We keep hearing from small plants that build kiosks and display cabinets. Fitting a screen takes two people and a lot of back pain. I want an air-balanced manipulator on a wheeled deck, with a gripper that tilts the screen, so one person can guide it by hand. Plan on 60 a year.

Screens weigh up to 30 kg. Each side of the frame has a flat steel lug pointing inwards, level with the centre of mass: 40 mm tall, 12 mm thick and 30 mm long, with 980 to 1,020 mm between the two lug ends. Frames are up to 700 mm tall, and the lugs stand free behind the panel. With the screen upright, the lugs sit anywhere from 400 to 1,300 mm above the floor at pick-up and set-down, up to 1.7 m from the machine's centre and round at least 300 degrees. Some screens go in upright and some level, so it must turn 90 degrees while held. Raising and lowering should manage half a metre a second, with a steady push under 60 N. If the air fails or a hose tears, nothing may fall, and it must not let go of a screen that isn't set down.

Customers have shop air at 6.5 to 8 bar and don't want a mains cable. In use it gets a 1.6 m square of floor under a 3.2 m ceiling. It also has to move between stations, and their goods lifts stop at 600 kg. Aim for a build cost under 9,000 euros. We have the usual machine builder's shop: machining, welding, sheet work, painting and assembly. Foundries, forges, moulders, extruders, gear cutters, printing bureaus and the pneumatics catalogues are all a phone call away.

The designer's answer:

## What a screen does at the end of a long arm

The screen is light; its distance is the problem. With the fingers level and pointing outward, the lugs lie 607 mm beyond the wrist, so 30 kg can hang 2.68 m from the column. I estimate 54 kg for wrist, gripper and handle, 35 kg for elbow and forearm, and 31 kg for the links. The column then sees 30 × 2.68 + 54 × 2.08 + 35 × 1.5 + 31 × 0.5 = 261 kg·m, or 2.6 kN·m. That load case sizes the column, slew bearings and base.

## Parallel links instead of a mast

A carriage on a vertical mast would be compact. But with rollers 300 mm apart, the arm loads them with about 8 kN above and 8 kN below. At a rolling friction of 0.005 that is 80 N of drag, already over the 60 N push. Two parallel links on needle bearings avoid this and keep the elbow head upright.

The links are 1,200 mm long, with pivots 160 mm apart. They swing from 31.5° below level to 28.5° above, which gives 1,200 mm of travel. The head adds 155 mm and the forearm 720 mm, so the wrist reaches 2,075 mm with the links level and 1,898 mm at the bottom.

## Carrying the weight with air

The dead weight acts like about 100 kg at the link ends. A counterweight on the 375 mm tail would need 100 × 1,200 / 375 = 320 kg, which the goods lift rules out, and it could not follow a change of load.

A cylinder of 100 mm bore with a 25 mm rod pulls the tail down instead. Its rod side is 7,363 mm², so 0.6 MPa gives 4.4 kN, or 1,640 N·m on the 373 mm lever with the links level. Arm and payload need about 0.56 MPa; the empty arm needs 0.43. Two precision regulators set these pressures through a high-flow relay, because half a metre a second moves about 460 l/min of free air. A wider bore would need less pressure and more air.

The upper link carries the tail's bending. At its fork pivot a 50 mm boss hole leaves 5 mm of the 60 × 60 × 6 tube above and below. Even if the boss carried nothing, 1,540 N·m gives about 110 MPa, under a third of S355's 355 MPa yield; fatigue of the boss welds has yet to be worked out.

## A base against tipping

Loaded and stretched out, the whole machine has its centre of mass about 0.46 m from the column. The casters under the 930 mm deck give support at 0.345 m, so it would fall over. Four outriggers put the feet on a 1,280 mm square, with the tipping edge at 0.64 m. They slide in by 190 mm. Four 50 mm ballast plates, 80 kg together, also guide the outriggers; without them the centre would move out to about 0.54 m.

For travel, the forearm folds and two parking bolts drop in. The centre then lies at most 222 mm out and about 0.9 m up by estimate. That is 123 mm inside the casters' support, so the machine tips at about 8°; a 1 in 12 ramp is 5°. An 830 mm deck would leave only 60 mm and tip at under 4°. The deck can't grow much further, as the swivelling casters pass the slid-in feet by 17 mm. Unfolding the arm too early would tip the machine, so bolts and feet need an interlock: no bolt comes out until all four outriggers are out and standing on their feet, and no foot comes up until both bolts are in. How it locks has to be worked out, and it adds cost.

## Column and slew

The column is 140 × 5 mm tube. Under 2.6 kN·m column and pedestal together lean 0.22° and lower the wrist by about 8 mm. A 90 × 5 tube would be four times softer.

The spindle turns in two opposed tapered roller bearings, 32014 and 32012. With 176 mm between their cup backs they see at most 15 kN each. One peg and a sprung lug leave 350° of slew.

## Elbow, wrist and their brakes

All three upright joints are pushed by hand, so they need no motors or gears, which saves money. Their brakes only stop drift:

- **Slew:** a 63 mm cylinder pinches a disc, 2 × 0.35 × 1,800 N × 0.148 m = 185 N·m. A floor 1° out of level asks for 45.
- **Elbow:** a 40 mm cylinder gives 0.5 × 750 × 0.079 = 30 N·m. Floor and column lean together ask for about 18. A 32 mm bore would hold 19, with almost no reserve, and a loaded arm that slips can drift into someone.
- **Wrist:** 0.35 × 1,170 × 0.0725 = 30 N·m, against about 4.

The elbow spindle carries about 850 N·m, which is 135 MPa on 40 mm, so it is 42CrMo4. A wire stay helps the 50 × 50 × 4 forearm.

## Tilting and holding the screen

A 100 mm compact cylinder turns the gripper through 90° with 98 of its 100 mm stroke. With the fingers level it gives 4.4 kN × 61 mm = 270 N·m. The screen needs 160 and the gripper roughly 25 more.

Clamping by friction would rely on pressure and clean frames. Instead, each acetal tip has a pocket that encloses the lug, and the fingers spread outward into the frame. The outer tip faces open from 962 to 1,112 mm.

A finger is pushed at its frame axis but loaded 545 mm lower, so that a 700 mm frame stays clear of the rods above. In a plain guide 165 mm long, friction of 0.15 would eat 2 × 0.15 × 545 / 165, or practically all of the push. So each finger runs on four self-aligning ball bushings on two 25 mm rods. By estimate the worst bushing carries 2 kN, against a static rating of 2.8.

## Nothing falls, nothing lets go early

A blocking valve on the lift cylinder holds its air. A rupture valve in the port itself shuts at 600 l/min if the tube fails. Pilot check valves hold tilt and grip.

The fingers release only with two buttons held, the lift cylinder's pressure low because the screen is supported, and the arm clear of its bottom stop. The last condition blocks release over the lowest 55 mm, where the piston's end could pass for a support. "Low" means under 4.5 bar and the empty arm needs 4.3, so a hanging screen under about 5 kg could be let go, or one up to about 10 kg when friction and imbalance both help to carry it. The setting must suit the lightest screen, which the buyer has yet to name.

## How 60 a year get made

A cast elbow head and fork would look tidier, but patterns and their machining are hard to recover at this volume. Plates are laser-cut, the thick ballast by plasma; tubes are sawn, and both are welded in jigs. Bearing parts are turned; the boxes and the filter bracket are folded. Link bosses, forearm hub and elbow bearing seats are bored to size after welding. Cylinders, valves, bearings, casters and the receiver are catalogue items.

## Tubes, assembly and service

A 21 mm conduit runs from the control box along lower link and forearm to the handle, with a loop under the wrist for its 310° range. The 10 mm lift tube goes straight to the cylinder.

Deck and outriggers come first. The slew bearings are set on the bench, then column and housing go onto the pedestal as one unit. Fork, links, lift cylinder, elbow, forearm, gripper and handle follow. Elbow and wrist brakes go in next and come out the same way; the control box and receiver are last. Resetting the slew bearings means lifting the column off, which I accept for a rare job.

## Check against the brief

The model below still lacks the interlock between parking bolts and feet, and spring-applied brakes; it can't be released without them.

- **30 kg payload:** to be tested. By estimate 0.56 MPa is needed and about 0.59 reaches the relay at peak flow, which is a thin margin for losses up to the cylinder.
- **Reach 1.7 m:** met, 1.90 m at the lowest point.
- **300° round:** met, 350°. The elbow's full swing is free only from 15° of lift upward, about 290 mm at the tool; how near low lugs may stand is still to be worked out.
- **Lugs at 400 to 1,300 mm:** met, 355 to 1,500 mm including release.
- **Lug spacing, frame height and 90° turn:** met: 962 mm closed for 980, 463 mm free above the lugs for 350, and 98 of 100 mm stroke.
- **0.5 m/s and 60 N push:** to be tested. Imbalance and friction are estimated at about 25 N each. Every 0.1 bar lost between relay and cylinder adds 23 N, so only 0.04 bar is left. If the loss works out higher, tube and valves must be wider.
- **Air failure and early release:** covered by the valves and interlocks above, light screens aside; to be tested on the first machine. The brakes need air, so a torn tube or empty receiver lets the arm drift; they must become spring-applied.
- **6.5 to 8 bar, no mains:** no mains is met, as all controls are air; 6.5 bar is to be tested with the full payload.
- **1.6 m square:** met, 1.37 m over the outriggers.
- **3.2 m ceiling:** met, 2.91 m with the arm fully raised.
- **600 kg:** met by estimate. I budgeted 440 kg, but the pieces add up to about 534. The 930 mm deck weighs about 29 more than an 830 mm one, mostly in its two 10 mm plates.
- **Moving between stations:** missed until the interlock is worked out, as nothing yet stops the arm from being unfolded too early. With the arm folded and both parking bolts in, the machine is stable by estimate on a level floor and on ramps up to 1 in 12, which I set as the limit. There the slope alone pulls with about 435 N, so a ramp takes two people. Folded, with the gripper turned lengthways, it is 2.45 m tall, about 2.1 m long and 1.4 m wide; the lifts' cabin and door sizes have to be asked of the buyer.
- **9,000 euros:** not costed; it has to be priced, interlock and spring-applied brakes included, before release. Hand-moved joints, welded plate and tube, and catalogue pneumatics serve it.

design.py (build123d, millimetres) builds the pieces and their assembly, and ends with product, the parts list, where each made piece names the folder of its shop programs. Its other words: bodies: what moves as one, the first standing still; joins: how the copies of a body hold; joints: a tree, each at 0 in the pose drawn; stops: copies that meet at the end of a range; loops: pins that close a linkage; followers: pushed along until they touch; cables: drawn only; order: each copy with the way it comes from, and how far; show: about six seconds of the product at work; carries: the load of its use; yearly: how many are made in a year; spec: the ratings, loads, sizes and flows of such a product; drives: what moves each axis; tools: tool points with their payload; tolerances: datums, sizes and fits that matter, by piece. Part 1 of 6:

FILE: design.py
"""Air-balanced manipulator on a wheeled deck, with a tilting screen gripper."""

from functools import cache
from math import acos, asin, atan2, cos, degrees, hypot, radians, sin, sqrt, tan

from build123d import *


# ---------------------------------------------------------------- standards
PITCH = {4: 0.7, 5: 0.8, 6: 1.0, 8: 1.25, 10: 1.5, 12: 1.75, 16: 2.0, 20: 2.5}  # ISO 261 coarse
TAP_DRILL = {4: 3.3, 5: 4.2, 6: 5.0, 8: 6.8, 10: 8.5, 12: 10.2, 16: 14.0, 20: 17.5}
CLEAR = {4: 4.5, 5: 5.5, 6: 6.6, 8: 9.0, 10: 11.0, 12: 13.5, 16: 17.5}  # ISO 273 medium
CAP_HEAD = {4: (7, 3), 5: (8.5, 4), 6: (10, 5), 8: (13, 6), 10: (16, 8), 12: (18, 10), 16: (24, 14)}  # ISO 4762: head, key
HEXAGON = {5: (8, 3.5, 4.7), 6: (10, 4, 5.2), 8: (13, 5.3, 6.8), 10: (16, 6.4, 8.4), 12: (18, 7.5, 10.8), 16: (24, 10, 14.8), 20: (30, 12.5, 18)}  # flats, head, nut
DISC_THREAD, HUB_SCREW_THREAD, HUB_THREAD, EYE_THREAD, ROD_THREAD, TIP_THREAD, SHOE_THREAD = 13, 14, 30, 15, 22, 17, 13  # depths
SUNK_HEAD = 2.24  # ISO 10642: head over thread
SLIP = 0.02  # comes off a pin or stub that is pushed into its bore
SEAT_PRESS, NEEDLE_PRESS = 0.04, 0.03  # come off the seat of a tapered cup and of a needle bearing; each stands on a shoulder
PIN_PRESS = 0.03  # comes off the hole of a dowel or bush
RUNNING = 0.06  # comes off a pin that turns in its hole
FIT_UP = 0.4  # play of a tube in the hole that it is welded into
LEAD = 1  # lead-in of shafts and seats
SIGNAL_TUBE, PILOT_TUBE, MAIN_TUBE, LIFT_TUBE, SUPPLY_HOSE, SOCKET_L = 3, 4, 8, 10, 12, 12  # ISO 14743 push-in fittings
BUNDLE = 13  # supply (6), two brake tubes (4), and run feed, run return, load, free and brake signals (3)
G18, G14, G38 = (9.7, 0.907), (13, 1.337), (16.5, 1.337)  # ISO 228 pipe threads: size, pitch
NIPPLE, NIPPLE_THREAD = 6, 7  # DIN 71412 grease nipples, one between each pair of tapered bearings

# ---------------------------------------------------------------- pose
SLEW = 6  # arm against the deck
DROOP = 31.5  # links below level: the bottom of the lift
ELBOW = 44
WRIST = -52
CASTER_TRAIL = 215
LIFT_RANGE, TILT_RANGE, GRIP_IN, GRIP_OUT = 60, 90, 25, 50

# ---------------------------------------------------------------- deck
DECK, DECK_CLIP, DECK_TOP, DECK_T = 930, 50, 230, 10
SKIRT_H, SKIRT_T = 65, 8
FLOOR_T, FLOOR_GAP = 10, 1
BALLAST_T, BALLAST_REACH, BALLAST_GAP = 50, 265, 1
LEG, LEG_WALL, TUBE_CORNER = 50, 4, 6
LEG_FROM, LEG_TO, FOOT_R, CAP_T = 260, 940, 905, 4  # along the diagonal
SLOT_FROM, SLOT_TO, SLOT_W = 500, 705, 14
LEG_STOP_R, LEG_CLAMP_R, LEG_PLUG_T = 510, 275, 25
FOOT_THREAD, FOOT_PAD, FOOT_H, BOSS_D, BOSS_H = 20, 90, 215, 32, 56
CASTER_AT, CASTER_PLATE, CASTER_HOLES = 385, (100, 85, 4), (80, 60)
WHEEL_D, WHEEL_W, CASTER_OFFSET, CASTER_LIFT, CASTER_RACE, AXLE_D = 125, 32, 40, 8, 16, 12
PEDAL, PEDAL_DROP, PEDAL_T = (62, 84, 106), 16, 4  # the brake's pedal: root, knee and tip, behind the swivel
PUSH_X, PUSH_HALF, PUSH_TOP, PUSH_D, PUSH_WALL, PUSH_BEND = -360, 265, 785, 32, 2.5, 50
PUSH_FOOT, PUSH_FOOT_T, PUSH_HOLES, PUSH_RIB = 100, 8, 72, (28, 55, 5)
DECK_UNDER = DECK_TOP - DECK_T
LEG_Z = DECK_UNDER - LEG / 2
FLOOR_Z = DECK_UNDER - LEG - FLOOR_GAP - FLOOR_T
CASTER_H = FLOOR_Z - CASTER_LIFT

# ---------------------------------------------------------------- pedestal and slew
COLUMN_D, COLUMN_WALL = 140, 5
PED_FOOT_D, PED_FOOT_PCD, FLANGE_T, FLANGE_BOLTS = 450, 410, 15, 6
PED_TOP, SLEW_FLANGE_D, SLEW_PCD, SLEW_PHASE = 687, 250, 210, 30
LOW_GUSSET, LOW_GUSSETS, LOW_GUSSET_PHASE = (85, 190, 8), 4, 10
HIGH_GUSSET, HIGH_GUSSET_PHASE = (48, 90, 8), 60
SLEW_H, SLEW_DISC_D, SLEW_DISC_T = 170, 350, 10
SLEW_PILOT, SLEW_PILOT_H, SLEW_BORE = 120, 67, 86
SLEW_RELIEF, SLEW_RELIEF_Z = 100, 55  # the 32014's abutment (98 to 103): it clears the cage, and lets a drift reach the cup
SLEW_UPPER, SLEW_LOWER = (70, 110, 25), (60, 95, 23)  # ISO 355 tapered rollers 32014 and 32012
SLEW_SEAL, SLEW_NUT = (85, 110, 12), (60, 80, 11, 2)  # ISO 6194 lip seal and KM12 nut
DISC_BORE, DISC_SCREW, DISC_SCREW_PCD, PEG_HOLES, SLEW_PEG_R = 100, 8, 125, 12, 115
SLEW_PEG, SLEW_PEG_AT, STOP_LUG_AT, STOP_LUG_W, STOP_LUG_FLANK, STOP_LUG_T = 10, 300, 130, 52, 30, 10
SLEW_NIPPLE = (130, 85)  # round the housing and above its flange
COLUMN_GAP, COLUMN_FOOT_H, COLUMN_PLUG_H, SPINDLE_STUB = 3, 10, 15, 80
SEAL_GAP, THREAD_OUT = 1, 4
SHOULDER_Z = PED_TOP + FLANGE_T
SLEW_DISC_Z = SHOULDER_Z + SLEW_H
COLUMN_Z = SLEW_DISC_Z + SLEW_DISC_T + COLUMN_GAP
SLEW_SEAT = SLEW_UPPER[2] + SEAL_GAP + SLEW_SEAL[2]

# ---------------------------------------------------------------- buffers and parking bolts of slew and elbow
# A peg that arrives at 0.5 m/s (13 J) pushes its stop 8 along the pin into a spring: 3.5 kN on the peg, 0.4 kN m on the disc.
BUFFER_SPRING, BUFFER_PIN = (40, 13.5, 30), (12, 110)  # ISO 10069 elastomer spring as fitted, 32 long when free
BUFFER_TAB, BUFFER_AXIS, BUFFER_SET_SCREW, BUFFER_PLAY = (40, 45, 20), 23, 6, 0.5
BUFFER_PLATE_T, BUFFER_EAR_T, BUFFER_EAR_UP = 8, 12, 1
BUFFER_GAP = 2 * BUFFER_SPRING[2] + BUFFER_TAB[2]
BUFFER_HOLE = BUFFER_PIN[0] + 0.3
BUFFER_EAR = (BUFFER_TAB[0] + 2 * BUFFER_PLAY, 2 * (BUFFER_AXIS - BUFFER_EAR_UP))
SLEW_BUFFER_R = COLUMN_D / 2 + BUFFER_PLATE_T + BUFFER_EAR[0] / 2
PARK_PIN, PARK_STROKE, PARK_THREAD, PARK_GAP = 12, 10, (20, 1.5), 2  # index plunger
PARK_LUG, PARK_REACH, PARK_LUG_UP = (44, 44, 10), 24, 13
SLEW_PARK_AT, ELBOW_PARK_AT, ELBOW_FOLDED = 195, 90, -120  # the bolts drop in with the links ahead and the forearm folded
PARK_HOLE, PARK_UP = PARK_PIN + 0.5, PARK_LUG_UP + PARK_LUG[2]
SLEW_PARK_R = COLUMN_D / 2 + PARK_REACH

# ---------------------------------------------------------------- brakes
BRAKE_R, CALIPER_W, CALIPER_POST_R, CALIPER_POST_X, CALIPER_POST_D = 148, 90, 202, 24, 20
CARRIER_T, CALIPER_T, JAW_T, CALIPER_EDGE = 8, 10, 15, 20
PAD_D, LINING_D, LINING_T, PAD_GAP, JAW_GAP = 44, 40, 3, 1.5, 1.5
BIG_BRAKE = dict(bore=63, side=75, high=46, holes=60, screw=6, rod=20, out=12, thread=10, tubes=1)
SMALL_BRAKE = dict(bore=40, side=52, high=35, holes=40, screw=5, rod=16, out=17, thread=8, tubes=2)
RIM_BRAKE = dict(bore=50, side=64, high=40, holes=50, screw=6, rod=20, out=11, thread=10, tubes=2)
THRUST_PAD, STUD_L = (22, 20), 10
PAD_HOLE, SHOE_HOLE = 24, 36  # in the brackets: pad and shoe come out through them, on their cylinders
PAD_GUIDE_T, PAD_GUIDE_R = 10, 15.5
CARRIER_Z = COLUMN_Z + COLUMN_FOOT_H
CALIPER_Z = CARRIER_Z + CARRIER_T
JAW_TOP = SLEW_DISC_Z - JAW_GAP - LINING_T
PAD_Z = SLEW_DISC_Z + SLEW_DISC_T + PAD_GAP + LINING_T
PAD_H = CALIPER_Z + CALIPER_T - BIG_BRAKE["out"] - PAD_Z

# ---------------------------------------------------------------- fork and links
FORK_Z, FORK_FLANGE_D, FORK_FLANGE_T, FORK_PCD, FORK_PILOT = 1986, 280, 12, 250, 5
CHEEK_W, CHEEK_H, CHEEK_T, CHEEK_CORNER, CHEEK_GAP = 195, 450, 15, 12, 80
FORK_SPACER_X, FORK_SPACER_DOWN, FORK_SPACER_D, SLING_HOLE, SLING_DOWN = 54, 28, 25, 9, 22
LOWER_PIVOT, PIVOT_SPACING, LINK, TAIL = 2125, 160, 1200, 375
LINK_SIDE, LINK_CORNER, LINK_END = 60, 7, 35
LINK_WALL = 6
TAIL_LUG_L, TAIL_LUG_T, TAIL_BOLT_IN, TAIL_SLEEVE_D = 55, 12, 78, 22
TAIL_DROP = 8  # the tail pin lies below the link's axis, which evens out the balance
PIN_D, PIN_BEARING, PIN_RACE = 25, (25, 42, 17), (30, 18)  # sealed needle bearing NA4905 and its inner ring
LINK_BOSS_D, BOSS_SLEEVE_BORE, END_PLAY = 50, 38, 0.6
PIN_SLEEVE, PIN_SLEEVE_RELIEF = (37.2, 25.4), 3  # its collar lets it drop 0.4 at most, and the pin's chamfer catches 1.2
THRUST_WASHER, WASHER_RECESS = (44, 35.5, 1.5), 1
# The pin's bolts (25 N m) clamp the cheeks on shims, inner rings and pin sleeve; the pin ends short of both washers, and the cheeks' inner faces are
# masked. The shims are picked (1.2 to 1.5) to fill the gap as welded, so plates, coat and pin take nothing from the link's end play: 0.4 to 1.
SHIM, TAIL_RING, PIN_SUNK = (35, 25.1, 1.3), (35, 25.1, 2), 1  # DIN 988
CLIP_ON_LINK, CLIP_ON_FOREARM, CLIP_ON_HANDLE = (510, 850), (145, 215, 500), 55
CONDUIT_D, CLIP_STAND = 21, 17  # corrugated conduit NW 17
CHEEK_Z = FORK_Z + FORK_FLANGE_T
UPPER_PIVOT = LOWER_PIVOT + PIVOT_SPACING
BEARING_SPAN = CHEEK_GAP - 2 * THRUST_WASHER[2] - END_PLAY
LINK_BOSS_L = BEARING_SPAN + 2 * WASHER_RECESS
BOSS_SLEEVE_L = BEARING_SPAN - 2 * PIN_BEARING[2]
PIN_SLEEVE_L = CHEEK_GAP - 2 * SHIM[2] - 2 * PIN_RACE[1]
# The lower link presses the bottom valve's plunger in by 6 of its 7, and the valve switches at 2: 3 degrees, or 55 at the tool, above the bottom.
BOTTOM_VALVE_AT, BOTTOM_STAND, BOTTOM_PLATE, BOTTOM_NOSE, BOTTOM_PLUNGER, BOTTOM_TRAVEL = 75, 14, (36, 6), 10, 6, 6
COLUMN_HOLE, COLUMN_HOLE_Z = 14, 1880  # for the bottom valve's tubes

# ---------------------------------------------------------------- lift cylinder
TRUNNION_X, TRUNNION_Z, TRUNNION_D = -326, 1876, 25
LIFT_BORE, LIFT_ROD, LIFT_STROKE, LIFT_BARREL, LIFT_CAP_D = 100, 25, 375, 108, 114
LIFT_HEAD, LIFT_CAP_T, LIFT_PISTON, LIFT_RESERVE = 46, 14, 24, 1.5
ROD_END = dict(head=60, ball=31, reach=94, shank=42, thread=24, deep=36)  # ISO 12240-4, size 25
LIFT_NUT_H, PORT_Z, PORT_OUT = 12, 30, 72
RUPTURE_VALVE_L, SET_DOWN_VALVE = 22, (24, 24, 26)
BLOCKING_VALVE, TILT_THROTTLE, GRIP_THROTTLE = (G38[0], 9, 26, 34, LIFT_TUBE), (G18[0], 7, 16, 22, PILOT_TUBE), (5, 3.5, 10, 28, PILOT_TUBE)  # thread, its length, body, height, tube
BLOCK, BLOCK_AXIS, BLOCK_HOLES, BLOCK_Y = (80, 25, 46), 25, 56, 80
SHELF_T, SHELF_W, SHELF_END, SHELF_WIDE_TO, SHELF_NECK, SHELF_NECK_FROM = 20, 200, 369, 205, 120, 145
SHELF_SLOT, SHELF_SLOT_TO, SHELF_RIB = 126, 250, (120, 150, 10)
SHELF_TOP = TRUNNION_Z - BLOCK_AXIS

# ---------------------------------------------------------------- control box, receiver, air preparation
BOX, BOX_Z, SHEET = (265, 365, 140), 1680, 1.5
BOX_OPENING, DOOR, DOOR_GAP, LOCK_X, LOCK_D = (205, 328), (241, 345, 12), 0.5, 78, 19
HINGE_D, HINGE_L, HINGE_Y, HINGE_STAND = 8, 25, 110, 4.5
SADDLE_Y, SADDLE_W, SADDLE_FROM, SADDLE_H, SADDLE_T = 100, 190, 45, 45, 4
SADDLE_BOLT_X, SADDLE_BOLT_UP, SADDLE_SPAN = 80, 30, 250
REGULATOR_Y, REGULATOR_IN, REGULATOR = (84, -92), 55, (50, 50, 45)
RELAY_AT, RELAY, MANIFOLD_AT, MANIFOLD, VALVE_HOLES = (-12, -65), (70, 70, 75), (-30, 55), (130, 60, 50), 48
RELAY_OUTLET_Z, AIR_FUSE_L, LOWERING_VALVE = 56, 18, (50, 36, 36)
GLAND_AT, GLAND_D, TUBE_HOLES_AT, GROMMET_HOLE = (106, 94), 25, [(-45, 95), (7, 88)], 26  # across and out from the back wall
SIDE_HOLE_AT = (130, 35)  # up and out, in the wall toward the lift cylinder
FILTER_BRACKET, FILTER_BRACKET_T, FILTER_X, FILTER_Y, FILTER_FIX = (170, 40, 150), 2, 15, 130, (100, 24)
FILTER_PITCH, FILTER_BODY, FILTER_DOWN, FILTER_BOWLS = 62, 58, 132, (90, 50, 120)
TANK_D, TANK_H, TANK_WALL, TANK_STAND, TANK_DISH, TANK_UP, TANK_BOSS, TANK_SEAM = 140, 380, 2.5, 8, 25, 10, 6, 4
INLET_VALVE = (24, 40)

# ---------------------------------------------------------------- elbow and forearm
HEAD_REACH, HEAD_T = 155, 12
HEAD_BACK, HEAD_BELOW, HEAD_TOP, HEAD_TOP_TO, HEAD_STEP, HEAD_STEP_AT, HEAD_PAST = 42, 46, 208, 56, 108, 97, 25
HEAD_SPACER = (30, 22)
ELBOW_D, ELBOW_H, ELBOW_BORE = 80, 147, 60
ELBOW_NIPPLE, NUT_SUNK = (30, 105), 1  # a lock nut stands out of its housing but for this
ELBOW_BEARING, ELBOW_SEAL, ELBOW_NUT = (40, 68, 19), (50, 68, 8), (40, 58, 9, 1.5)  # ISO 355 32008, lip seal, KM8 nut
ELBOW_GAP, ELBOW_DISC_D, ELBOW_DISC_T, ELBOW_CAP_T, ELBOW_BRAKE_R, ELBOW_BRACKET = 12, 230, 8, 4, 79, (56, 6)
ELBOW_PEG_R, ELBOW_PEG_AT, ELBOW_BUFFER_R, HUB_SCREW_PCD = 104, 15, 80, 72
HUB_D, HUB_H, HUB_FLAT, HUB_PLATE_T = 100, 82, 40, 12
FOREARM, FOREARM_SIDE, FOREARM_WALL, FOREARM_PAST, FOREARM_DOWN = 720, 50, 4, 58, 52
STAY_AT, STAY_PAD, EYE = 706, (30, 8), (20, 8, 18)  # DIN 580 M8: ring's bore, wire, height of its centre
ROPE_D, LOOP_R, ROPE_CLIPS, TURNBUCKLE_L, TURNBUCKLE_BODY = 3, 9, (110, 150, 355, 410), 215, (105, 14)
ELBOW_Z = LOWER_PIVOT - LINK * sin(radians(DROOP))
HOUSING_Z = ELBOW_Z - HEAD_BELOW
ELBOW_DISC_TOP = HOUSING_Z - ELBOW_GAP
HUB_TOP = ELBOW_DISC_TOP - ELBOW_DISC_T
FOREARM_Z = HUB_TOP - FOREARM_DOWN
ELBOW_LOW_SEAT = ELBOW_SEAL[2] + SEAL_GAP + ELBOW_BEARING[2]
ELBOW_HIGH_SEAT = ELBOW_BEARING[2] + NUT_SUNK
ELBOW_CAP_Z = HOUSING_Z + ELBOW_H - NUT_SUNK + ELBOW_NUT[2] + THREAD_OUT
ELBOW_CAP_SKIRT = ELBOW_CAP_Z - HOUSING_Z - ELBOW_H - SEAL_GAP
ELBOW_PARK_R = CHEEK_GAP / 2 + HEAD_T + PARK_REACH

# ---------------------------------------------------------------- wrist and post
WRIST_FLANGE_D, WRIST_FLANGE_T, WRIST_PCD, WRIST_D, WRIST_H, WRIST_GAP = 145, 12, 120, 72, 64, 4
WRIST_BEARING, WRIST_NUT, WRIST_SEAL, WRIST_BORE = (30, 55, 17), (30, 45, 7, 1.5), (38, 55, 7), 48  # ISO 355 32006, KM6 nut, lip seal
WRIST_PILOT, POST_PILOT, PILOT_H, WRIST_NIPPLE = 66, 40, 3, (0, -21)
FOREARM_FLANGE_T, WRIST_RECESS, POST_FLANGE_D = 15, 12, 143
DOWEL_D, DOWEL_L, DOWEL_R, FIXED_DOWEL_AT, MOVING_DOWEL_AT = 16, 65, 55, 90, 0  # each stands in two flanges
FIXED_DOWEL_UP, WRIST_BUFFER = 10, (32, 15.5, 40)
DOWEL_SEAT = DOWEL_D + 0.03  # in the flange that slips over it
WRIST_BRAKE_AT, WRIST_BRACKET, WRIST_GUIDE, WRIST_GUIDE_R, SHOE = 60, (70, 10), (52, 10), 75, (23, 30, 15)
POST, POST_WALL, POST_L = 60, 4, 286
CLAMP, CLAMP_HOLES, UPPER_CLAMP_DOWN, LOWER_CLAMP_DOWN = (104, 60, 12), (78, 38), 51, 169
WRIST_Z = FOREARM_Z - FOREARM_SIDE / 2 - FOREARM_FLANGE_T
WRIST_SPINDLE_Z = WRIST_Z - WRIST_H - WRIST_GAP
POST_TOP = WRIST_SPINDLE_Z - 2 * WRIST_FLANGE_T

# ---------------------------------------------------------------- tilt and gripper
TILT_BACK, TILT_DOWN, TILT_PIN_D, TILT_BUSH, HANGER_T, HANGER_LAP, HANGER_R = 65, 406, 20, (25, 30, 2.5), 12, 50, 24
HANGER_NECK = 70
LEVER_R, LEVER_ANGLE, LEVER_T, LEVER_GAP, EYE_PIN_D = 71, 146, 15, 24, 16
TILT_TOP_BACK, TILT_TOP_DOWN, LUG_GAP, LUG_R = 105, 74, 26, 20
TILT_BORE, TILT_SIDE, TILT_ROD, TILT_STROKE, TILT_TIE_RODS = 100, 115, 25, 100, 89  # ISO 21287, size 100
TILT_CAP, TILT_PISTON, TILT_NOSE, TILT_THREAD_L, TILT_NUT_H, TILT_PORT_X = 20, 25, 10, 28, 8, -20
TILT_EYE = dict(reach=41, pin=20, ball=25, web=18, head=30, foot=15)  # ISO 15552 MP6, size 100
TILT_ROD_EYE = dict(head=42, ball=21, reach=64, shank=27, thread=16, deep=28)  # ISO 12240-4 K, size 16
FRAME_FROM_TILT, FRAME_D, FRAME_WALL, FRAME_HALF = (75, 3), 70, 3, 275
FRAME_SLOT, FRAME_SLOT_Y = (56, 14), (115, 238)
ROD_D, ROD_BACK, ROD_SPACING, ROD_HALF, ROD_PLATE_T, TIE = 25, 30, 100, 620, 15, (34, 134, 8)
TIE_SCREW = 16  # the rods are hollow shafting 25 x 14, whose bore is this thread's core
ROD_PLAY, ROD_LEAD = 0.5, 0.5  # the set screws take up the rods' play in the welded frame
GRIP_BORE, GRIP_BARREL, GRIP_ROD, GRIP_L, GRIP_FLANGE, GRIP_PCD, GRIP_CAP, GRIP_PISTON = 32, 38, 12, 170, (66, 8), 54, 35, 23
GRIP_THREAD, GRIP_THREAD_L, GRIP_NUT_H = (10, 1.25), 22, 5
COUPLER, COUPLER_STUD, COUPLER_DEEP = (32, 50), 20, 20  # takes the finger's 0.4 degrees and 1 of spring off the piston rod
FINGER_Y, FINGER_T, FINGER_FRONT, FINGER_W, FINGER_TIP_W = 459, 15, 20, 82, 48
FINGER_TOP, FINGER_TAPER, FINGER_END = 84, (168, 488), 586
# A sleeve holds a rod's two bushings 99 apart. At full grip, with the payload and at any tilt, the lower inner one takes 2 kN, of 2.8 static and
# 3.8 dynamic; the rods take 90 MPa, and the ties 60 N m at screws that hold 160. A tip springs back 8, most of it in the finger.
BUSHING, CIRCLIP, CIRCLIP_GROOVE, CIRCLIP_RIM = (40, 58), (42.5, 35, 1.75), 1.85, 2  # ISO 10285 self-aligning ball bushing and DIN 472
SLEEVE, SLEEVE_FLANGE, SLEEVE_PCD, SLEEVE_SCREW, SLEEVE_BORE = (47, 165), (64, 10), 56, 4, 36
TIP, TIP_DOWN, TIP_HOLES, TIP_LOBE, TIP_GROOVE, TIP_ROOT, TIP_NOSE = (80, 32, 95), 545, (28, 66), 14, 18, 8, 6
TIP_SLOT_L, TIP_SLOT_W, TIP_SLOT_DEEP = 56, 14, 28  # takes a flat lug of 40 x 12
PART_VALVE, PART_THREAD, PART_PLUNGER, PART_TRAVEL = (16, 9), (12, 1), 6, 3
STOP_X, STOP_HOLES, STOP_REACH, STOP_W, STOP_T, STOP_ROLLER, STOP_ROD_L = -32, (145, 170, 200, 225, 255, 280), 135, 22, 8, (26, 25), 220
STOP_ROD_HOLES = (67, 100, STOP_REACH)
BUSHING_SUNK = CIRCLIP_RIM + CIRCLIP_GROOVE
TILT_Z = POST_TOP - TILT_DOWN
TILT_AXIS = (-FRAME_FROM_TILT[0], -FRAME_FROM_TILT[1])  # from the frame tube
LEVER_PIN = (TILT_AXIS[0] - LEVER_R * sin(radians(LEVER_ANGLE)), TILT_AXIS[1] + LEVER_R * cos(radians(LEVER_ANGLE)))
RODS = [(-ROD_BACK, ROD_SPACING / 2), (-ROD_BACK, -ROD_SPACING / 2)]
TIP_X = FINGER_FRONT - FINGER_TIP_W / 2

# ---------------------------------------------------------------- guide handle
ARM, ARM_WALL, ARM_CORNER, ARM_STUB, ARM_FLANGE, ARM_HOLES, ARM_TO = 30, 2.5, 4, 26, (64, 8), 48, 322
ARM_FLANGE_DROP, BRACE_REACH, BRACE_W, BRACE_T = 42, 88, 18, 8
HANDLE_LEAN, SPINE_L, RUNG_DOWN = 18, 175, 155
RAIL_D, RAIL_WALL, RAIL_HALF, RAIL_BEND, HANDLE_L, HANDLE_UP, RUNG_SHORT = 22, 2, 185, 44, 1090, 5, 5
STATION_DOWN, STATION_H, STATION_DEEP, STATION_PLATE_T, STATION_HOLE_UP = (335, 930), 110, 57, 4, 25
STATION_POST_Y, STATION_POST_D, BUTTON_PITCH, BUTTON_D = 140, 12, 52, 12
RELEASE_AT, STOP_KNOB, TOOL_VALVES_AT, TOOL_VALVES = (152, -30), (24, 10, 6), (-97, -35), (84, 30, 44)
RAIL_X = (ARM + RAIL_D) / 2
STATION_W = 2 * RAIL_HALF - RAIL_D
STATION_FLOOR = RAIL_X + RAIL_D / 2 - STATION_DEEP
ARM_FROM = POST / 2 + CLAMP[2] + ARM_STUB + 2 * ARM_FLANGE[1]
MITRE = (90 - HANDLE_LEAN) / 2

# ---------------------------------------------------------------- the two cylinders that swing
TAIL_EYE = Vector(-TAIL, -TAIL_DROP).rotate(Axis.Z, -DROOP)  # from the upper pivot
TAIL_PIN = (TAIL_EYE.X - TRUNNION_X, UPPER_PIVOT + TAIL_EYE.Y - TRUNNION_Z)  # from the trunnions
LIFT_LENGTH = hypot(*TAIL_PIN)
TILT_REACH = (TILT_TOP_BACK - TILT_BACK + FRAME_FROM_TILT[0] + LEVER_PIN[0], TILT_TOP_DOWN - TILT_DOWN + FRAME_FROM_TILT[1] + LEVER_PIN[1])
TILT_LENGTH = hypot(*TILT_REACH)
TILT_BODY = TILT_STROKE + 2 + TILT_PISTON + 2 * TILT_CAP
STAY = (STAY_AT, FOREARM_Z + FOREARM_SIDE / 2 + STAY_PAD[1] - ELBOW_CAP_Z - ELBOW_CAP_T)  # from eye to eye
LINKED = (EYE[0] - ROPE_D) / 2  # a loop's wire lies this far from the centre of its eye
ROPE_L = hypot(*STAY) - 2 * LINKED - TURNBUCKLE_L + ROPE_D


# ================================================================ shared features
ON_FLOOR = (Align.CENTER, Align.CENTER, Align.MIN)
HANGING = (Align.CENTER, Align.CENTER, Align.MAX)
UPRIGHT = Rot(90, 0, 0)  # a plate's y becomes z, and its thickness runs toward -y


def aim(point, direction):
    """A place at point whose z axis has that direction."""
    return Plane(origin=point, z_dir=direction).location


def polar(radius, count, phase=0):
    return [(radius * cos(radians(phase + 360 * k / count)), radius * sin(radians(phase + 360 * k / count))) for k in range(count)]


def grid(across, along):
    return [(i * across / 2, j * along / 2) for i in (-1, 1) for j in (-1, 1)]


def holes(diameter, points):
    """Round holes in the sketch that is open."""
    with Locations(*points):
        Circle(diameter / 2, mode=Mode.SUBTRACT)


def blind_threads(size, depth, places):
    """Tapped holes in the part that is open, drilled three pitches deeper; each place looks out of its hole."""
    with Locations(*places):
        Cylinder(size / 2, depth, align=HANGING, mode=Mode.SUBTRACT)
        Cylinder(TAP_DRILL[size] / 2, depth + 3 * PITCH[size], align=HANGING, mode=Mode.SUBTRACT)


def nipple_seat(diameter, angle, z):
    return Rot(0, 0, angle) * aim((diameter / 2, 0, z), (1, 0, 0))


def grease_way(seat, wall):
    """A tapped hole through the wall of the housing that is open."""
    with Locations(seat):
        Cylinder(NIPPLE / 2, NIPPLE_THREAD, align=HANGING, mode=Mode.SUBTRACT)
        Cylinder(TAP_DRILL[NIPPLE] / 2, wall + 1, align=HANGING, mode=Mode.SUBTRACT)


def lathe_profile(*corners):
    """Half the section of a round piece, from corners (diameter, z) or (diameter, z, chamfer)."""
    points = [Vector(c[0] / 2, c[1]) for c in corners]
    outline = []
    for k, (corner, point) in enumerate(zip(corners, points)):
        if len(corner) == 2:
            outline.append(point)
        else:
            outline += [point + (other - point).normalized() * corner[2] for other in (points[k - 1], points[(k + 1) % len(points)])]
    with BuildSketch(Plane.XZ, mode=Mode.PRIVATE) as section:
        with BuildLine():
            Polyline(*outline, close=True)
        make_face()
    return section.sketch


def wrapped(*circles):
    """The outline of a band laid round circles (x, y, radius), which are given anticlockwise."""
    turns = []
    for (x0, y0, r0), (x1, y1, r1) in zip(circles, circles[1:] + circles[:1]):
        turns.append(degrees(atan2(y1 - y0, x1 - x0) - acos((r0 - r1) / hypot(x1 - x0, y1 - y0))))
    with BuildSketch(mode=Mode.PRIVATE) as outline:
        with BuildLine():
            arcs = [CenterArc((x, y), r, turns[k - 1], (turns[k] - turns[k - 1]) % 360) for k, (x, y, r) in enumerate(circles)]
            for arc, following in zip(arcs, arcs[1:] + arcs[:1]):
                Line(arc @ 1, following @ 0)
        make_face()
    return outline.sketch


def ring(outside, inside, high, lead=0):
    """A disc, bush or round tube that stands on z = 0."""
    with BuildPart() as part:
        with BuildSketch():
            Circle(outside / 2)
            if inside:
                Circle(inside / 2, mode=Mode.SUBTRACT)
        extrude(amount=high)
        if lead:
            chamfer(part.edges().filter_by(GeomType.CIRCLE), lead)
    return part.part


def flange(outside, inside, thick, bolt, points):
    with BuildPart() as part:
        with BuildSketch():
            Circle(outside / 2)
            Circle(inside / 2, mode=Mode.SUBTRACT)
            holes(CLEAR[bolt], points)
        extrude(amount=thick)
    return part.part


def pad(width, height, thick, corner, hole=0, points=((0, 0),)):
    """A plate with round corners and one size of hole."""
    with BuildPart() as part:
        with BuildSketch():
            RectangleRounded(width, height, corner)
            if hole:
                holes(hole, points)
        extrude(amount=thick)
    return part.part


def gusset(out, up, thick):
    """A rib whose square corner is the origin, with blunt tips."""
    with BuildPart() as part:
        with BuildSketch():
            Polygon((0, 0), (out, 0), (out, thick), (thick, up), (0, up), align=None)
        extrude(amount=thick)
    return part.part


def square_tube(side, wall, start, end, corner=TUBE_CORNER):
    """EN 10210 hollow section along x."""
    with BuildPart() as part:
        with BuildSketch(Plane.YZ.offset(start)):
            RectangleRounded(side, side, corner)
            RectangleRounded(side - 2 * wall, side - 2 * wall, corner - wall, mode=Mode.SUBTRACT)
        extrude(amount=end - start)
    return part.part


def bow(half, leg, bend, diameter, wall):
    """A tube bent to a U in the xy plane: its back lies along x and its legs point to -y."""
    with BuildPart() as part:
        with BuildLine() as path:
            FilletPolyline((-half, -leg), (-half, 0), (half, 0), (half, -leg), radius=bend)
        with BuildSketch(Plane(origin=(-half, -leg, 0), z_dir=(0, 1, 0))):
            Circle(diameter / 2)
            Circle(diameter / 2 - wall, mode=Mode.SUBTRACT)
        sweep(path=path.line)
    return part.part


def tray(width, height, deep):
    """Sheet with four sides folded up, at an inside radius of one thickness; the corners close to 0.3."""
    with BuildPart() as part:
        for span, length, plane in ((width, height, Plane.XZ), (height, width, Plane.YZ)):
            with BuildSketch(plane):
                with Locations((0, deep)):
                    RectangleRounded(span, 2 * deep, 2 * SHEET)
                    RectangleRounded(span - 2 * SHEET, 2 * (deep - SHEET), SHEET, mode=Mode.SUBTRACT)
                    Rectangle(span, deep, align=(Align.CENTER, Align.MIN), mode=Mode.SUBTRACT)
            extrude(amount=length / 2 - 2 * SHEET, both=True)
            with BuildSketch(plane):
                with Locations(*[(side * (span - SHEET) / 2, 2 * SHEET) for side in (-1, 1)]):
                    Rectangle(SHEET, deep - 2 * SHEET, align=(Align.CENTER, Align.MIN))
            extrude(amount=length / 2 - SHEET - 0.3, both=True)
    return part.part


def angle_sheet(width, flat, high, thick):
    """Sheet with one fold: the flange's outer face is y = 0, and the flat runs toward -y."""
    with BuildPart() as part:
        with BuildSketch(Plane.YZ) as section:
            Polygon((-flat, 0), (0, 0), (0, high), (-thick, high), (-thick, thick), (-flat, thick), align=None)
            fillet(section.vertices().sort_by_distance((0, 0))[0], 2 * thick)
            fillet(section.vertices().sort_by_distance((-thick, thick))[0], thick)
        extrude(amount=width / 2, both=True)
    return part.part


def pin(diameter, length, screw):
    """A pin or spacer along z, about its middle, tapped at both ends."""
    with BuildPart() as part:
        Cylinder(diameter / 2, length)
        chamfer(part.edges().filter_by(GeomType.CIRCLE), LEAD)
        blind_threads(screw, 2 * screw, [aim((0, 0, end * length / 2), (0, 0, end)) for end in (-1, 1)])
    return part.part


# ================================================================ deck
DIAGONALS = (45, 135, 225, 315)
CASTER_SCREWS = [(x + u, y + v) for x, y in grid(2 * CASTER_AT, 2 * CASTER_AT) for u, v in grid(*CASTER_HOLES)]
PUSH_SCREWS = [(PUSH_X + u, y + v) for y in (-PUSH_HALF, PUSH_HALF) for u, v in grid(PUSH_HOLES, PUSH_HOLES)]
LEG_CLAMPS = polar(LEG_CLAMP_R, 4, 45)
PEDESTAL_BOLTS = polar(PED_FOOT_PCD / 2, FLANGE_BOLTS)


def make_deck_plate():
    with BuildPart() as part:
        with BuildSketch() as outline:
            Rectangle(DECK, DECK)
            chamfer(outline.vertices(), DECK_CLIP)
            holes(CLEAR[16], PEDESTAL_BOLTS)
            holes(8, PUSH_SCREWS)
            holes(10, polar(LEG_STOP_R, 4, 45))
        extrude(amount=DECK_T)
    return part.part


def make_deck_floor():
    side = DECK - 2 * SKIRT_T
    with BuildPart() as part:
        with BuildSketch() as outline:
            Rectangle(side, side)
            chamfer(outline.vertices(), DECK_CLIP - 2 * SKIRT_T)
            holes(8, CASTER_SCREWS)
            holes(10, LEG_CLAMPS)
        extrude(amount=FLOOR_T)
    return part.part


def make_deck_skirt():
    with BuildPart() as part:
        Box(DECK - 2 * DECK_CLIP, SKIRT_H, SKIRT_T, align=ON_FLOOR)
    return part.part


def make_ballast():  # its flanks guide the outriggers, and it takes the pedestal's bolts
    apex, blunt = (LEG / 2 + BALLAST_GAP) * sqrt(2), 20
    wide = BALLAST_REACH - apex - blunt
    with BuildPart() as part:
        with BuildSketch():
            Polygon((apex + blunt, -blunt), (BALLAST_REACH - blunt, -wide), (BALLAST_REACH, -wide), (BALLAST_REACH, wide),
                    (BALLAST_REACH - blunt, wide), (apex + blunt, blunt), align=None)
            holes(16, [point for point in polar(PED_FOOT_PCD / 2, 2 * FLANGE_BOLTS) if point[0] > abs(point[1])])
        extrude(amount=BALLAST_T)
    return part.part


def make_outrigger():
    with BuildPart() as part:
        add(square_tube(LEG, LEG_WALL, LEG_FROM, LEG_TO))
        with BuildSketch():
            with Locations(((SLOT_FROM + SLOT_TO) / 2, 0)):
                SlotOverall(SLOT_TO - SLOT_FROM, SLOT_W)
        extrude(amount=LEG, mode=Mode.SUBTRACT)
        with Locations((FOOT_R, 0)):
            Cylinder(BOSS_D / 2, LEG, mode=Mode.SUBTRACT)
    return part.part


def make_outrigger_plug():  # the clamp bolt bears on it through the wall
    side = LEG - 2 * LEG_WALL - FIT_UP
    return pad(side, side, LEG_PLUG_T, 3)


def make_tube_cap():
    return pad(LEG, LEG, CAP_T, TUBE_CORNER)


def make_foot_boss():
    return ring(BOSS_D, FOOT_THREAD, BOSS_H)


def make_push_handle():
    return bow(PUSH_HALF, PUSH_TOP - DECK_TOP - PUSH_FOOT_T, PUSH_BEND, PUSH_D, PUSH_WALL)


def make_push_foot():
    return pad(PUSH_FOOT, PUSH_FOOT, PUSH_FOOT_T, 10, CLEAR[8], grid(PUSH_HOLES, PUSH_HOLES))


def make_push_rib():
    return gusset(*PUSH_RIB)


# ================================================================ pedestal and slew
SLEW_BOLTS = polar(SLEW_PCD / 2, FLANGE_BOLTS, SLEW_PHASE)
DISC_SCREWS = polar(DISC_SCREW_PCD / 2, FLANGE_BOLTS)
FORK_BOLTS = polar(FORK_PCD / 2, FLANGE_BOLTS)
SLEW_GREASE = nipple_seat(COLUMN_D, *SLEW_NIPPLE)


def make_pedestal_foot():
    return flange(PED_FOOT_D, SLEW_PILOT, FLANGE_T, 16, PEDESTAL_BOLTS)


def make_pedestal_tube():
    return ring(COLUMN_D, COLUMN_D - 2 * COLUMN_WALL, PED_TOP - DECK_TOP - 2 * FLANGE_T)


def make_slew_flange():
    return flange(SLEW_FLANGE_D, SLEW_PILOT + FIT_UP, FLANGE_T, 12, SLEW_BOLTS)


def make_low_gusset():
    return gusset(*LOW_GUSSET)


def make_high_gusset():
    return gusset(*HIGH_GUSSET)


def make_slew_housing():
    low, high = SLEW_LOWER[2] - SLEW_PILOT_H, SLEW_H - SLEW_SEAT
    upper, lower = SLEW_UPPER[1] - SEAT_PRESS, SLEW_LOWER[1] - SEAT_PRESS
    with BuildPart() as part:
        revolve(lathe_profile((SLEW_PILOT, -SLEW_PILOT_H, LEAD), (SLEW_PILOT, 0), (COLUMN_D, 0), (COLUMN_D, SLEW_H),
                              (upper, SLEW_H, LEAD), (upper, high), (SLEW_RELIEF, high), (SLEW_RELIEF, SLEW_RELIEF_Z), (SLEW_BORE, SLEW_RELIEF_Z),
                              (SLEW_BORE, low), (lower, low), (lower, -SLEW_PILOT_H, LEAD)), Axis.Z)
        blind_threads(DISC_SCREW, DISC_THREAD, [Pos(x, y, SLEW_H) for x, y in DISC_SCREWS])
        grease_way(SLEW_GREASE, (COLUMN_D - SLEW_RELIEF) / 2)
    return part.part


def make_slew_disc():
    with BuildPart() as part:
        with BuildSketch():
            Circle(SLEW_DISC_D / 2)
            Circle(DISC_BORE / 2, mode=Mode.SUBTRACT)
            holes(SLEW_PEG, polar(SLEW_PEG_R, PEG_HOLES))
            holes(PARK_HOLE, polar(SLEW_PARK_R, 1, SLEW_PARK_AT))
        extrude(amount=SLEW_DISC_T)
        with Locations(*[(x, y, SLEW_DISC_T) for x, y in DISC_SCREWS]):
            CounterSinkHole(CLEAR[DISC_SCREW] / 2, DISC_SCREW * SUNK_HEAD / 2, counter_sink_angle=90)
    return part.part


SLEW_COLLAR = SLEW_DISC_Z - SLEW_SEAT + SLEW_UPPER[2] - COLUMN_Z  # from the column's foot
SLEW_NUT_TOP = SHOULDER_Z - SLEW_PILOT_H - COLUMN_Z
SLEW_END = SLEW_NUT_TOP - SLEW_NUT[2] - THREAD_OUT


def make_slew_spindle():
    top, seat_end, step = COLUMN_FOOT_H + COLUMN_PLUG_H, SLEW_COLLAR - SLEW_UPPER[2] - 3, SLEW_NUT_TOP + SLEW_LOWER[2] + 3
    upper, waist, lower = SLEW_UPPER[0], SLEW_UPPER[0] - 2, SLEW_LOWER[0]
    with BuildPart() as part:
        revolve(lathe_profile((0, SLEW_END), (lower, SLEW_END, 1.5), (lower, step), (waist, step, LEAD), (waist, seat_end - 2), (upper, seat_end),
                              (upper, SLEW_COLLAR), (SLEW_SEAL[0], SLEW_COLLAR, LEAD), (SLEW_SEAL[0], 0), (SPINDLE_STUB, 0),
                              (SPINDLE_STUB, top, LEAD), (0, top)), Axis.Z)
    return part.part


def make_column_foot():
    plug, top, bore = COLUMN_D - 2 * COLUMN_WALL - FIT_UP, COLUMN_FOOT_H + COLUMN_PLUG_H, SPINDLE_STUB + 0.1
    with BuildPart() as part:
        revolve(lathe_profile((bore, 0, LEAD), (COLUMN_D, 0), (COLUMN_D, COLUMN_FOOT_H), (plug, COLUMN_FOOT_H), (plug, top, LEAD), (bore, top)), Axis.Z)
    return part.part


COLUMN_PORT = aim((-COLUMN_D / 2, 0, COLUMN_HOLE_Z - CARRIER_Z), (-1, 0, 0))


def make_column_tube():
    with BuildPart() as part:
        add(ring(COLUMN_D, COLUMN_D - 2 * COLUMN_WALL, FORK_Z + FORK_PILOT - CARRIER_Z))
        with Locations(COLUMN_PORT):
            Hole(COLUMN_HOLE / 2, 2 * COLUMN_WALL)
    return part.part


def make_stop_lug():
    """A flat wedge under the slew's buffer tab, pointing along x; its flanks would meet on the pegs' circle."""
    half = [(max(SLEW_PEG_R - y / tan(radians(STOP_LUG_FLANK)), COLUMN_D / 2 + BUFFER_PLAY), y) for y in (STOP_LUG_W / 2, 1.5)]
    with BuildPart() as part:
        with BuildSketch():
            Polygon(*[(x, -y) for x, y in half], *half[::-1], align=None)
        extrude(amount=STOP_LUG_T)
    return part.part


def make_buffer_tab():
    """About its pin, between the two springs; the set screw comes from above."""
    wide, high, thick = BUFFER_TAB
    with BuildPart() as part:
        with BuildSketch():
            with Locations((0, high / 2 - BUFFER_AXIS)):
                RectangleRounded(wide, high, 2)
            holes(BUFFER_PIN[0], [(0, 0)])
        extrude(amount=thick)
        with Locations(aim((0, 0, thick / 2), (0, 1, 0))):
            Cylinder(BUFFER_SET_SCREW / 2, high - BUFFER_AXIS, align=ON_FLOOR, mode=Mode.SUBTRACT)
    return part.part


def make_buffer_pin():  # slides in the ears or cheeks
    return ring(BUFFER_PIN[0] - SLIP, 0, BUFFER_PIN[1], LEAD)


def make_buffer_plate():
    return pad(BUFFER_GAP + 2 * BUFFER_EAR_T, BUFFER_EAR[1], BUFFER_PLATE_T, 1)


def make_buffer_ear():
    return pad(*BUFFER_EAR, BUFFER_EAR_T, 2, BUFFER_HOLE)


def make_parking_lug():
    """About its bolt; the edge that is welded lies toward -x."""
    with BuildPart() as part:
        with BuildSketch() as outline:
            with Locations((PARK_LUG[0] / 2 - PARK_REACH, 0)):
                Rectangle(*PARK_LUG[:2])
            fillet(outline.vertices().group_by(Axis.X)[-1], 12)
            holes(PARK_THREAD[0], [(0, 0)])
        extrude(amount=PARK_LUG[2])
    return part.part


# The slew brake's plates lie about the pad, with the column toward +y.
CALIPER_POSTS = [(side * CALIPER_POST_X, BRAKE_R - CALIPER_POST_R) for side in (-1, 1)]
CALIPER_END = BRAKE_R - CALIPER_POST_R - CALIPER_EDGE


def caliper_outline(to):
    with BuildSketch(mode=Mode.PRIVATE) as outline:
        with Locations((0, (to + CALIPER_END) / 2)):
            RectangleRounded(CALIPER_W, to - CALIPER_END, 8)
    return outline.sketch


def make_brake_carrier():
    with BuildPart() as part:
        with BuildSketch():
            add(caliper_outline(BRAKE_R - COLUMN_D / 2 + 12))
            holes(COLUMN_D, [(0, BRAKE_R)])
            holes(PAD_D + 0.6, [(0, 0)])
            holes(CALIPER_POST_D + 0.5, CALIPER_POSTS)
        extrude(amount=CARRIER_T)
    return part.part


def make_caliper_plate():
    with BuildPart() as part:
        with BuildSketch():
            add(caliper_outline(BIG_BRAKE["side"] / 2 + 4))
            holes(BIG_BRAKE["rod"] + 4, [(0, 0)])
            holes(BIG_BRAKE["screw"], grid(BIG_BRAKE["holes"], BIG_BRAKE["holes"]))
            holes(CLEAR[10], CALIPER_POSTS)
        extrude(amount=CALIPER_T)
    return part.part


def make_caliper_anvil():
    with BuildPart() as part:
        with BuildSketch():
            add(caliper_outline(LINING_D / 2 + 3))
            holes(10, CALIPER_POSTS)
        extrude(amount=JAW_T)
    return part.part


def make_caliper_post():
    return ring(CALIPER_POST_D, CLEAR[10], CALIPER_Z - JAW_TOP, 0.5)


def make_brake_pad():
    stud = BIG_BRAKE["thread"]
    with BuildPart() as part:
        revolve(lathe_profile((0, 0), (PAD_D, 0, LEAD), (PAD_D, PAD_H, LEAD), (stud - 2.2, PAD_H), (stud - 2.2, PAD_H + 3), (stud, PAD_H + 3),
                              (stud, PAD_H + STUD_L + 3, LEAD), (0, PAD_H + STUD_L + 3)), Axis.Z)
    return part.part


def make_brake_lining():
    return ring(LINING_D, 0, LINING_T)


# ================================================================ fork, links and lift
FORK_SPACERS = [(side * FORK_SPACER_X, CHEEK_H - FORK_SPACER_DOWN) for side in (-1, 1)]


def make_fork_flange():
    return flange(FORK_FLANGE_D, COLUMN_D + FIT_UP, FORK_FLANGE_T, 10, FORK_BOLTS)


def make_fork_cheek():
    with BuildPart() as part:
        with BuildSketch() as outline:
            Rectangle(CHEEK_W, CHEEK_H, align=(Align.CENTER, Align.MIN))
            fillet(outline.vertices().group_by(Axis.Y)[-1], CHEEK_CORNER)
            holes(PIN_D, [(0, LOWER_PIVOT - CHEEK_Z), (0, UPPER_PIVOT - CHEEK_Z)])
            holes(CLEAR[10], FORK_SPACERS)
            holes(SLING_HOLE, [(0, CHEEK_H - SLING_DOWN)])
        extrude(amount=CHEEK_T)
    return part.part


def make_fork_spacer():
    return pin(FORK_SPACER_D, CHEEK_GAP, 10)


def make_bottom_plate():  # carries the bottom valve between the cheeks
    return pad(BOTTOM_PLATE[0], CHEEK_GAP, BOTTOM_PLATE[1], 1, BUTTON_D + 0.3)

def link(start):
    with BuildPart() as part:
        add(square_tube(LINK_SIDE, LINK_WALL, start, LINK + LINK_END, LINK_CORNER))
        with BuildSketch(Plane.XZ):
            with Locations((0, 0), (LINK, 0)):
                Circle(LINK_BOSS_D / 2)
        extrude(amount=LINK_SIDE, both=True, mode=Mode.SUBTRACT)
    return part.part


def make_upper_link():
    with BuildPart() as part:
        add(link(TAIL_LUG_L - TAIL))
        with Locations(Pos(TAIL_BOLT_IN - TAIL, 0, 0) * UPRIGHT):
            Cylinder(CLEAR[12] / 2, LINK_SIDE, mode=Mode.SUBTRACT)
    return part.part


def make_lower_link():
    with BuildPart() as part:
        add(link(-LINK_END))
        with Locations(*[(x, 0, 0) for x in CLIP_ON_LINK]):
            Cylinder(4 / 2, LINK_SIDE, align=HANGING, mode=Mode.SUBTRACT)
    return part.part


def make_link_boss():  # one bore for both bearings, and a recess for each thrust washer
    end, outside, seat = LINK_BOSS_L / 2, LINK_BOSS_D - 0.1, PIN_BEARING[1] - NEEDLE_PRESS
    floor, recess = BEARING_SPAN / 2, THRUST_WASHER[0] + 0.3
    with BuildPart() as part:
        revolve(lathe_profile((outside, -end, LEAD), (outside, end, LEAD), (recess, end), (recess, floor), (seat, floor, 0.5),
                              (seat, -floor, 0.5), (recess, -floor), (recess, -end)), Axis.Z)
    return part.part


def make_boss_sleeve():  # the two outer rings are pressed home against it
    return ring(PIN_BEARING[1] - 0.1, BOSS_SLEEVE_BORE, BOSS_SLEEVE_L)


def make_tail_lug():
    with BuildPart() as part:
        with BuildSketch():
            Circle(LINK_SIDE / 2)
            Rectangle(TAIL_LUG_L, LINK_SIDE, align=(Align.MIN, Align.CENTER))
            holes(PIN_D, [(0, -TAIL_DROP)])
        extrude(amount=TAIL_LUG_T)
    return part.part


def make_tail_sleeve():  # keeps the tail bolt from crushing the tube
    return ring(TAIL_SLEEVE_D, CLEAR[12], LINK_SIDE - 2 * LINK_WALL - END_PLAY, 0.5)


def make_fork_pin():
    return pin(PIN_D - SLIP, CHEEK_GAP + 2 * (CHEEK_T - PIN_SUNK), 10)


def make_head_pin():
    return pin(PIN_D - SLIP, CHEEK_GAP + 2 * (HEAD_T - PIN_SUNK), 10)


def make_tail_pin():
    return pin(PIN_D - RUNNING, LINK_SIDE, 10)


def make_pin_sleeve():
    """Spaces the two inner rings; its collar centres it in the boss sleeve until the pin is in."""
    (collar, bore), end, neck = PIN_SLEEVE, PIN_SLEEVE_L, PIN_RACE[0]
    with BuildPart() as part:
        revolve(lathe_profile((bore, 0, 0.5), (neck, 0), (neck, PIN_SLEEVE_RELIEF), (collar, PIN_SLEEVE_RELIEF, LEAD), (collar, end - PIN_SLEEVE_RELIEF, LEAD),
                              (neck, end - PIN_SLEEVE_RELIEF), (neck, end), (bore, end, 0.5)), Axis.Z)
    return part.part


def make_thrust_washer():  # runs greased on the cheek, and centres the shim until the pin is in
    return ring(*THRUST_WASHER)


TRUNNION_BOLTS = [(TRUNNION_X + x, y) for x, y in grid(BLOCK_HOLES, 2 * BLOCK_Y)]


def make_cylinder_shelf():
    half = [(-SHELF_END, SHELF_W / 2), (-SHELF_WIDE_TO, SHELF_W / 2), (-SHELF_NECK_FROM, SHELF_NECK / 2), (-SADDLE_FROM, SHELF_NECK / 2)]
    with BuildPart() as part:
        with BuildSketch():
            Polygon(*[(x, -y) for x, y in half], *half[::-1], align=None)
            holes(COLUMN_D, [(0, 0)])
            with Locations((-SHELF_END, 0)):
                RectangleRounded(2 * (SHELF_END - SHELF_SLOT_TO), SHELF_SLOT, 45, mode=Mode.SUBTRACT)
            holes(10, TRUNNION_BOLTS)
        extrude(amount=SHELF_T)
    return part.part


def make_shelf_rib():
    return gusset(*SHELF_RIB)


# ================================================================ control box
BOX_BOLTS = grid(2 * SADDLE_BOLT_X, SADDLE_SPAN + 2 * SADDLE_BOLT_UP)
VALVE_SCREWS = [(x + side * VALVE_HOLES / 2, y) for x, y in (RELAY_AT, MANIFOLD_AT) for side in (-1, 1)]
BOX_GROMMETS = [*[aim((x, -BOX[1] / 2, z), (0, -1, 0)) for x, z in TUBE_HOLES_AT], aim((-BOX[0] / 2, *SIDE_HOLE_AT), (-1, 0, 0))]
FILTER_FIXINGS = [(FILTER_X + side * FILTER_FIX[0] / 2, FILTER_Y - SADDLE_Y + FILTER_FIX[1]) for side in (-1, 1)]


def make_saddle():
    with BuildPart() as part:
        add(angle_sheet(SADDLE_W, SADDLE_Y - SADDLE_FROM, SADDLE_H, SADDLE_T))
        with Locations((0, -SADDLE_Y)):
            Hole(COLUMN_D / 2)
        with Locations(*[Pos(side * SADDLE_BOLT_X, 0, SADDLE_BOLT_UP) * UPRIGHT for side in (-1, 1)]):
            Hole(CLEAR[8] / 2)
    return part.part


def make_box_shell():
    with BuildPart() as part:
        add(tray(*BOX))
        for size, points in ((CLEAR[8], BOX_BOLTS), (CLEAR[6], VALVE_SCREWS)):
            with Locations(*points):
                Hole(size / 2, 2 * SHEET)
        with Locations(*[aim((BOX[0] / 2, y, REGULATOR_IN), (1, 0, 0)) for y in REGULATOR_Y]):
            Hole(CLEAR[8] / 2, 2 * SHEET)
        with Locations(*BOX_GROMMETS):
            Hole(GROMMET_HOLE / 2, 2 * SHEET)
        for size, points in ((GLAND_D + 0.5, [GLAND_AT]), (CLEAR[8], FILTER_FIXINGS)):
            with Locations(*[aim((x, -BOX[1] / 2, z), (0, -1, 0)) for x, z in points]):
                Hole(size / 2, 2 * SHEET)
    return part.part


def make_box_front():
    with BuildPart() as part:
        with BuildSketch():
            RectangleRounded(BOX[0], BOX[1], SHEET)
            RectangleRounded(*BOX_OPENING, 6, mode=Mode.SUBTRACT)
        extrude(amount=SHEET)
    return part.part


def make_box_door():
    with BuildPart() as part:
        add(tray(*DOOR))
        with Locations((LOCK_X, 0)):
            Hole((LOCK_D + 0.3) / 2)
    return part.part


def make_filter_bracket():
    with BuildPart() as part:
        add(angle_sheet(*FILTER_BRACKET, FILTER_BRACKET_T))
        with Locations(*[(side * FILTER_FIX[0] / 2, -FILTER_FIX[1]) for side in (-1, 1)]):
            Hole(CLEAR[8] / 2)
        with Locations(*[Pos(side * FILTER_PITCH, 0, FILTER_DOWN) * UPRIGHT for side in (-1, 1)]):
            Hole(CLEAR[6] / 2)
    return part.part


# ================================================================ elbow and forearm
HUB_SCREWS = polar(HUB_SCREW_PCD / 2, 6, 30)
ELBOW_GREASE = nipple_seat(ELBOW_D, *ELBOW_NIPPLE)
ELBOW_BUFFER = (HEAD_REACH - ELBOW_BUFFER_R, BUFFER_AXIS - BUFFER_PLAY - HEAD_BELOW)  # from the lower pivot
ELBOW_PEGS = polar(ELBOW_PEG_R, PEG_HOLES, ELBOW_PEG_AT)
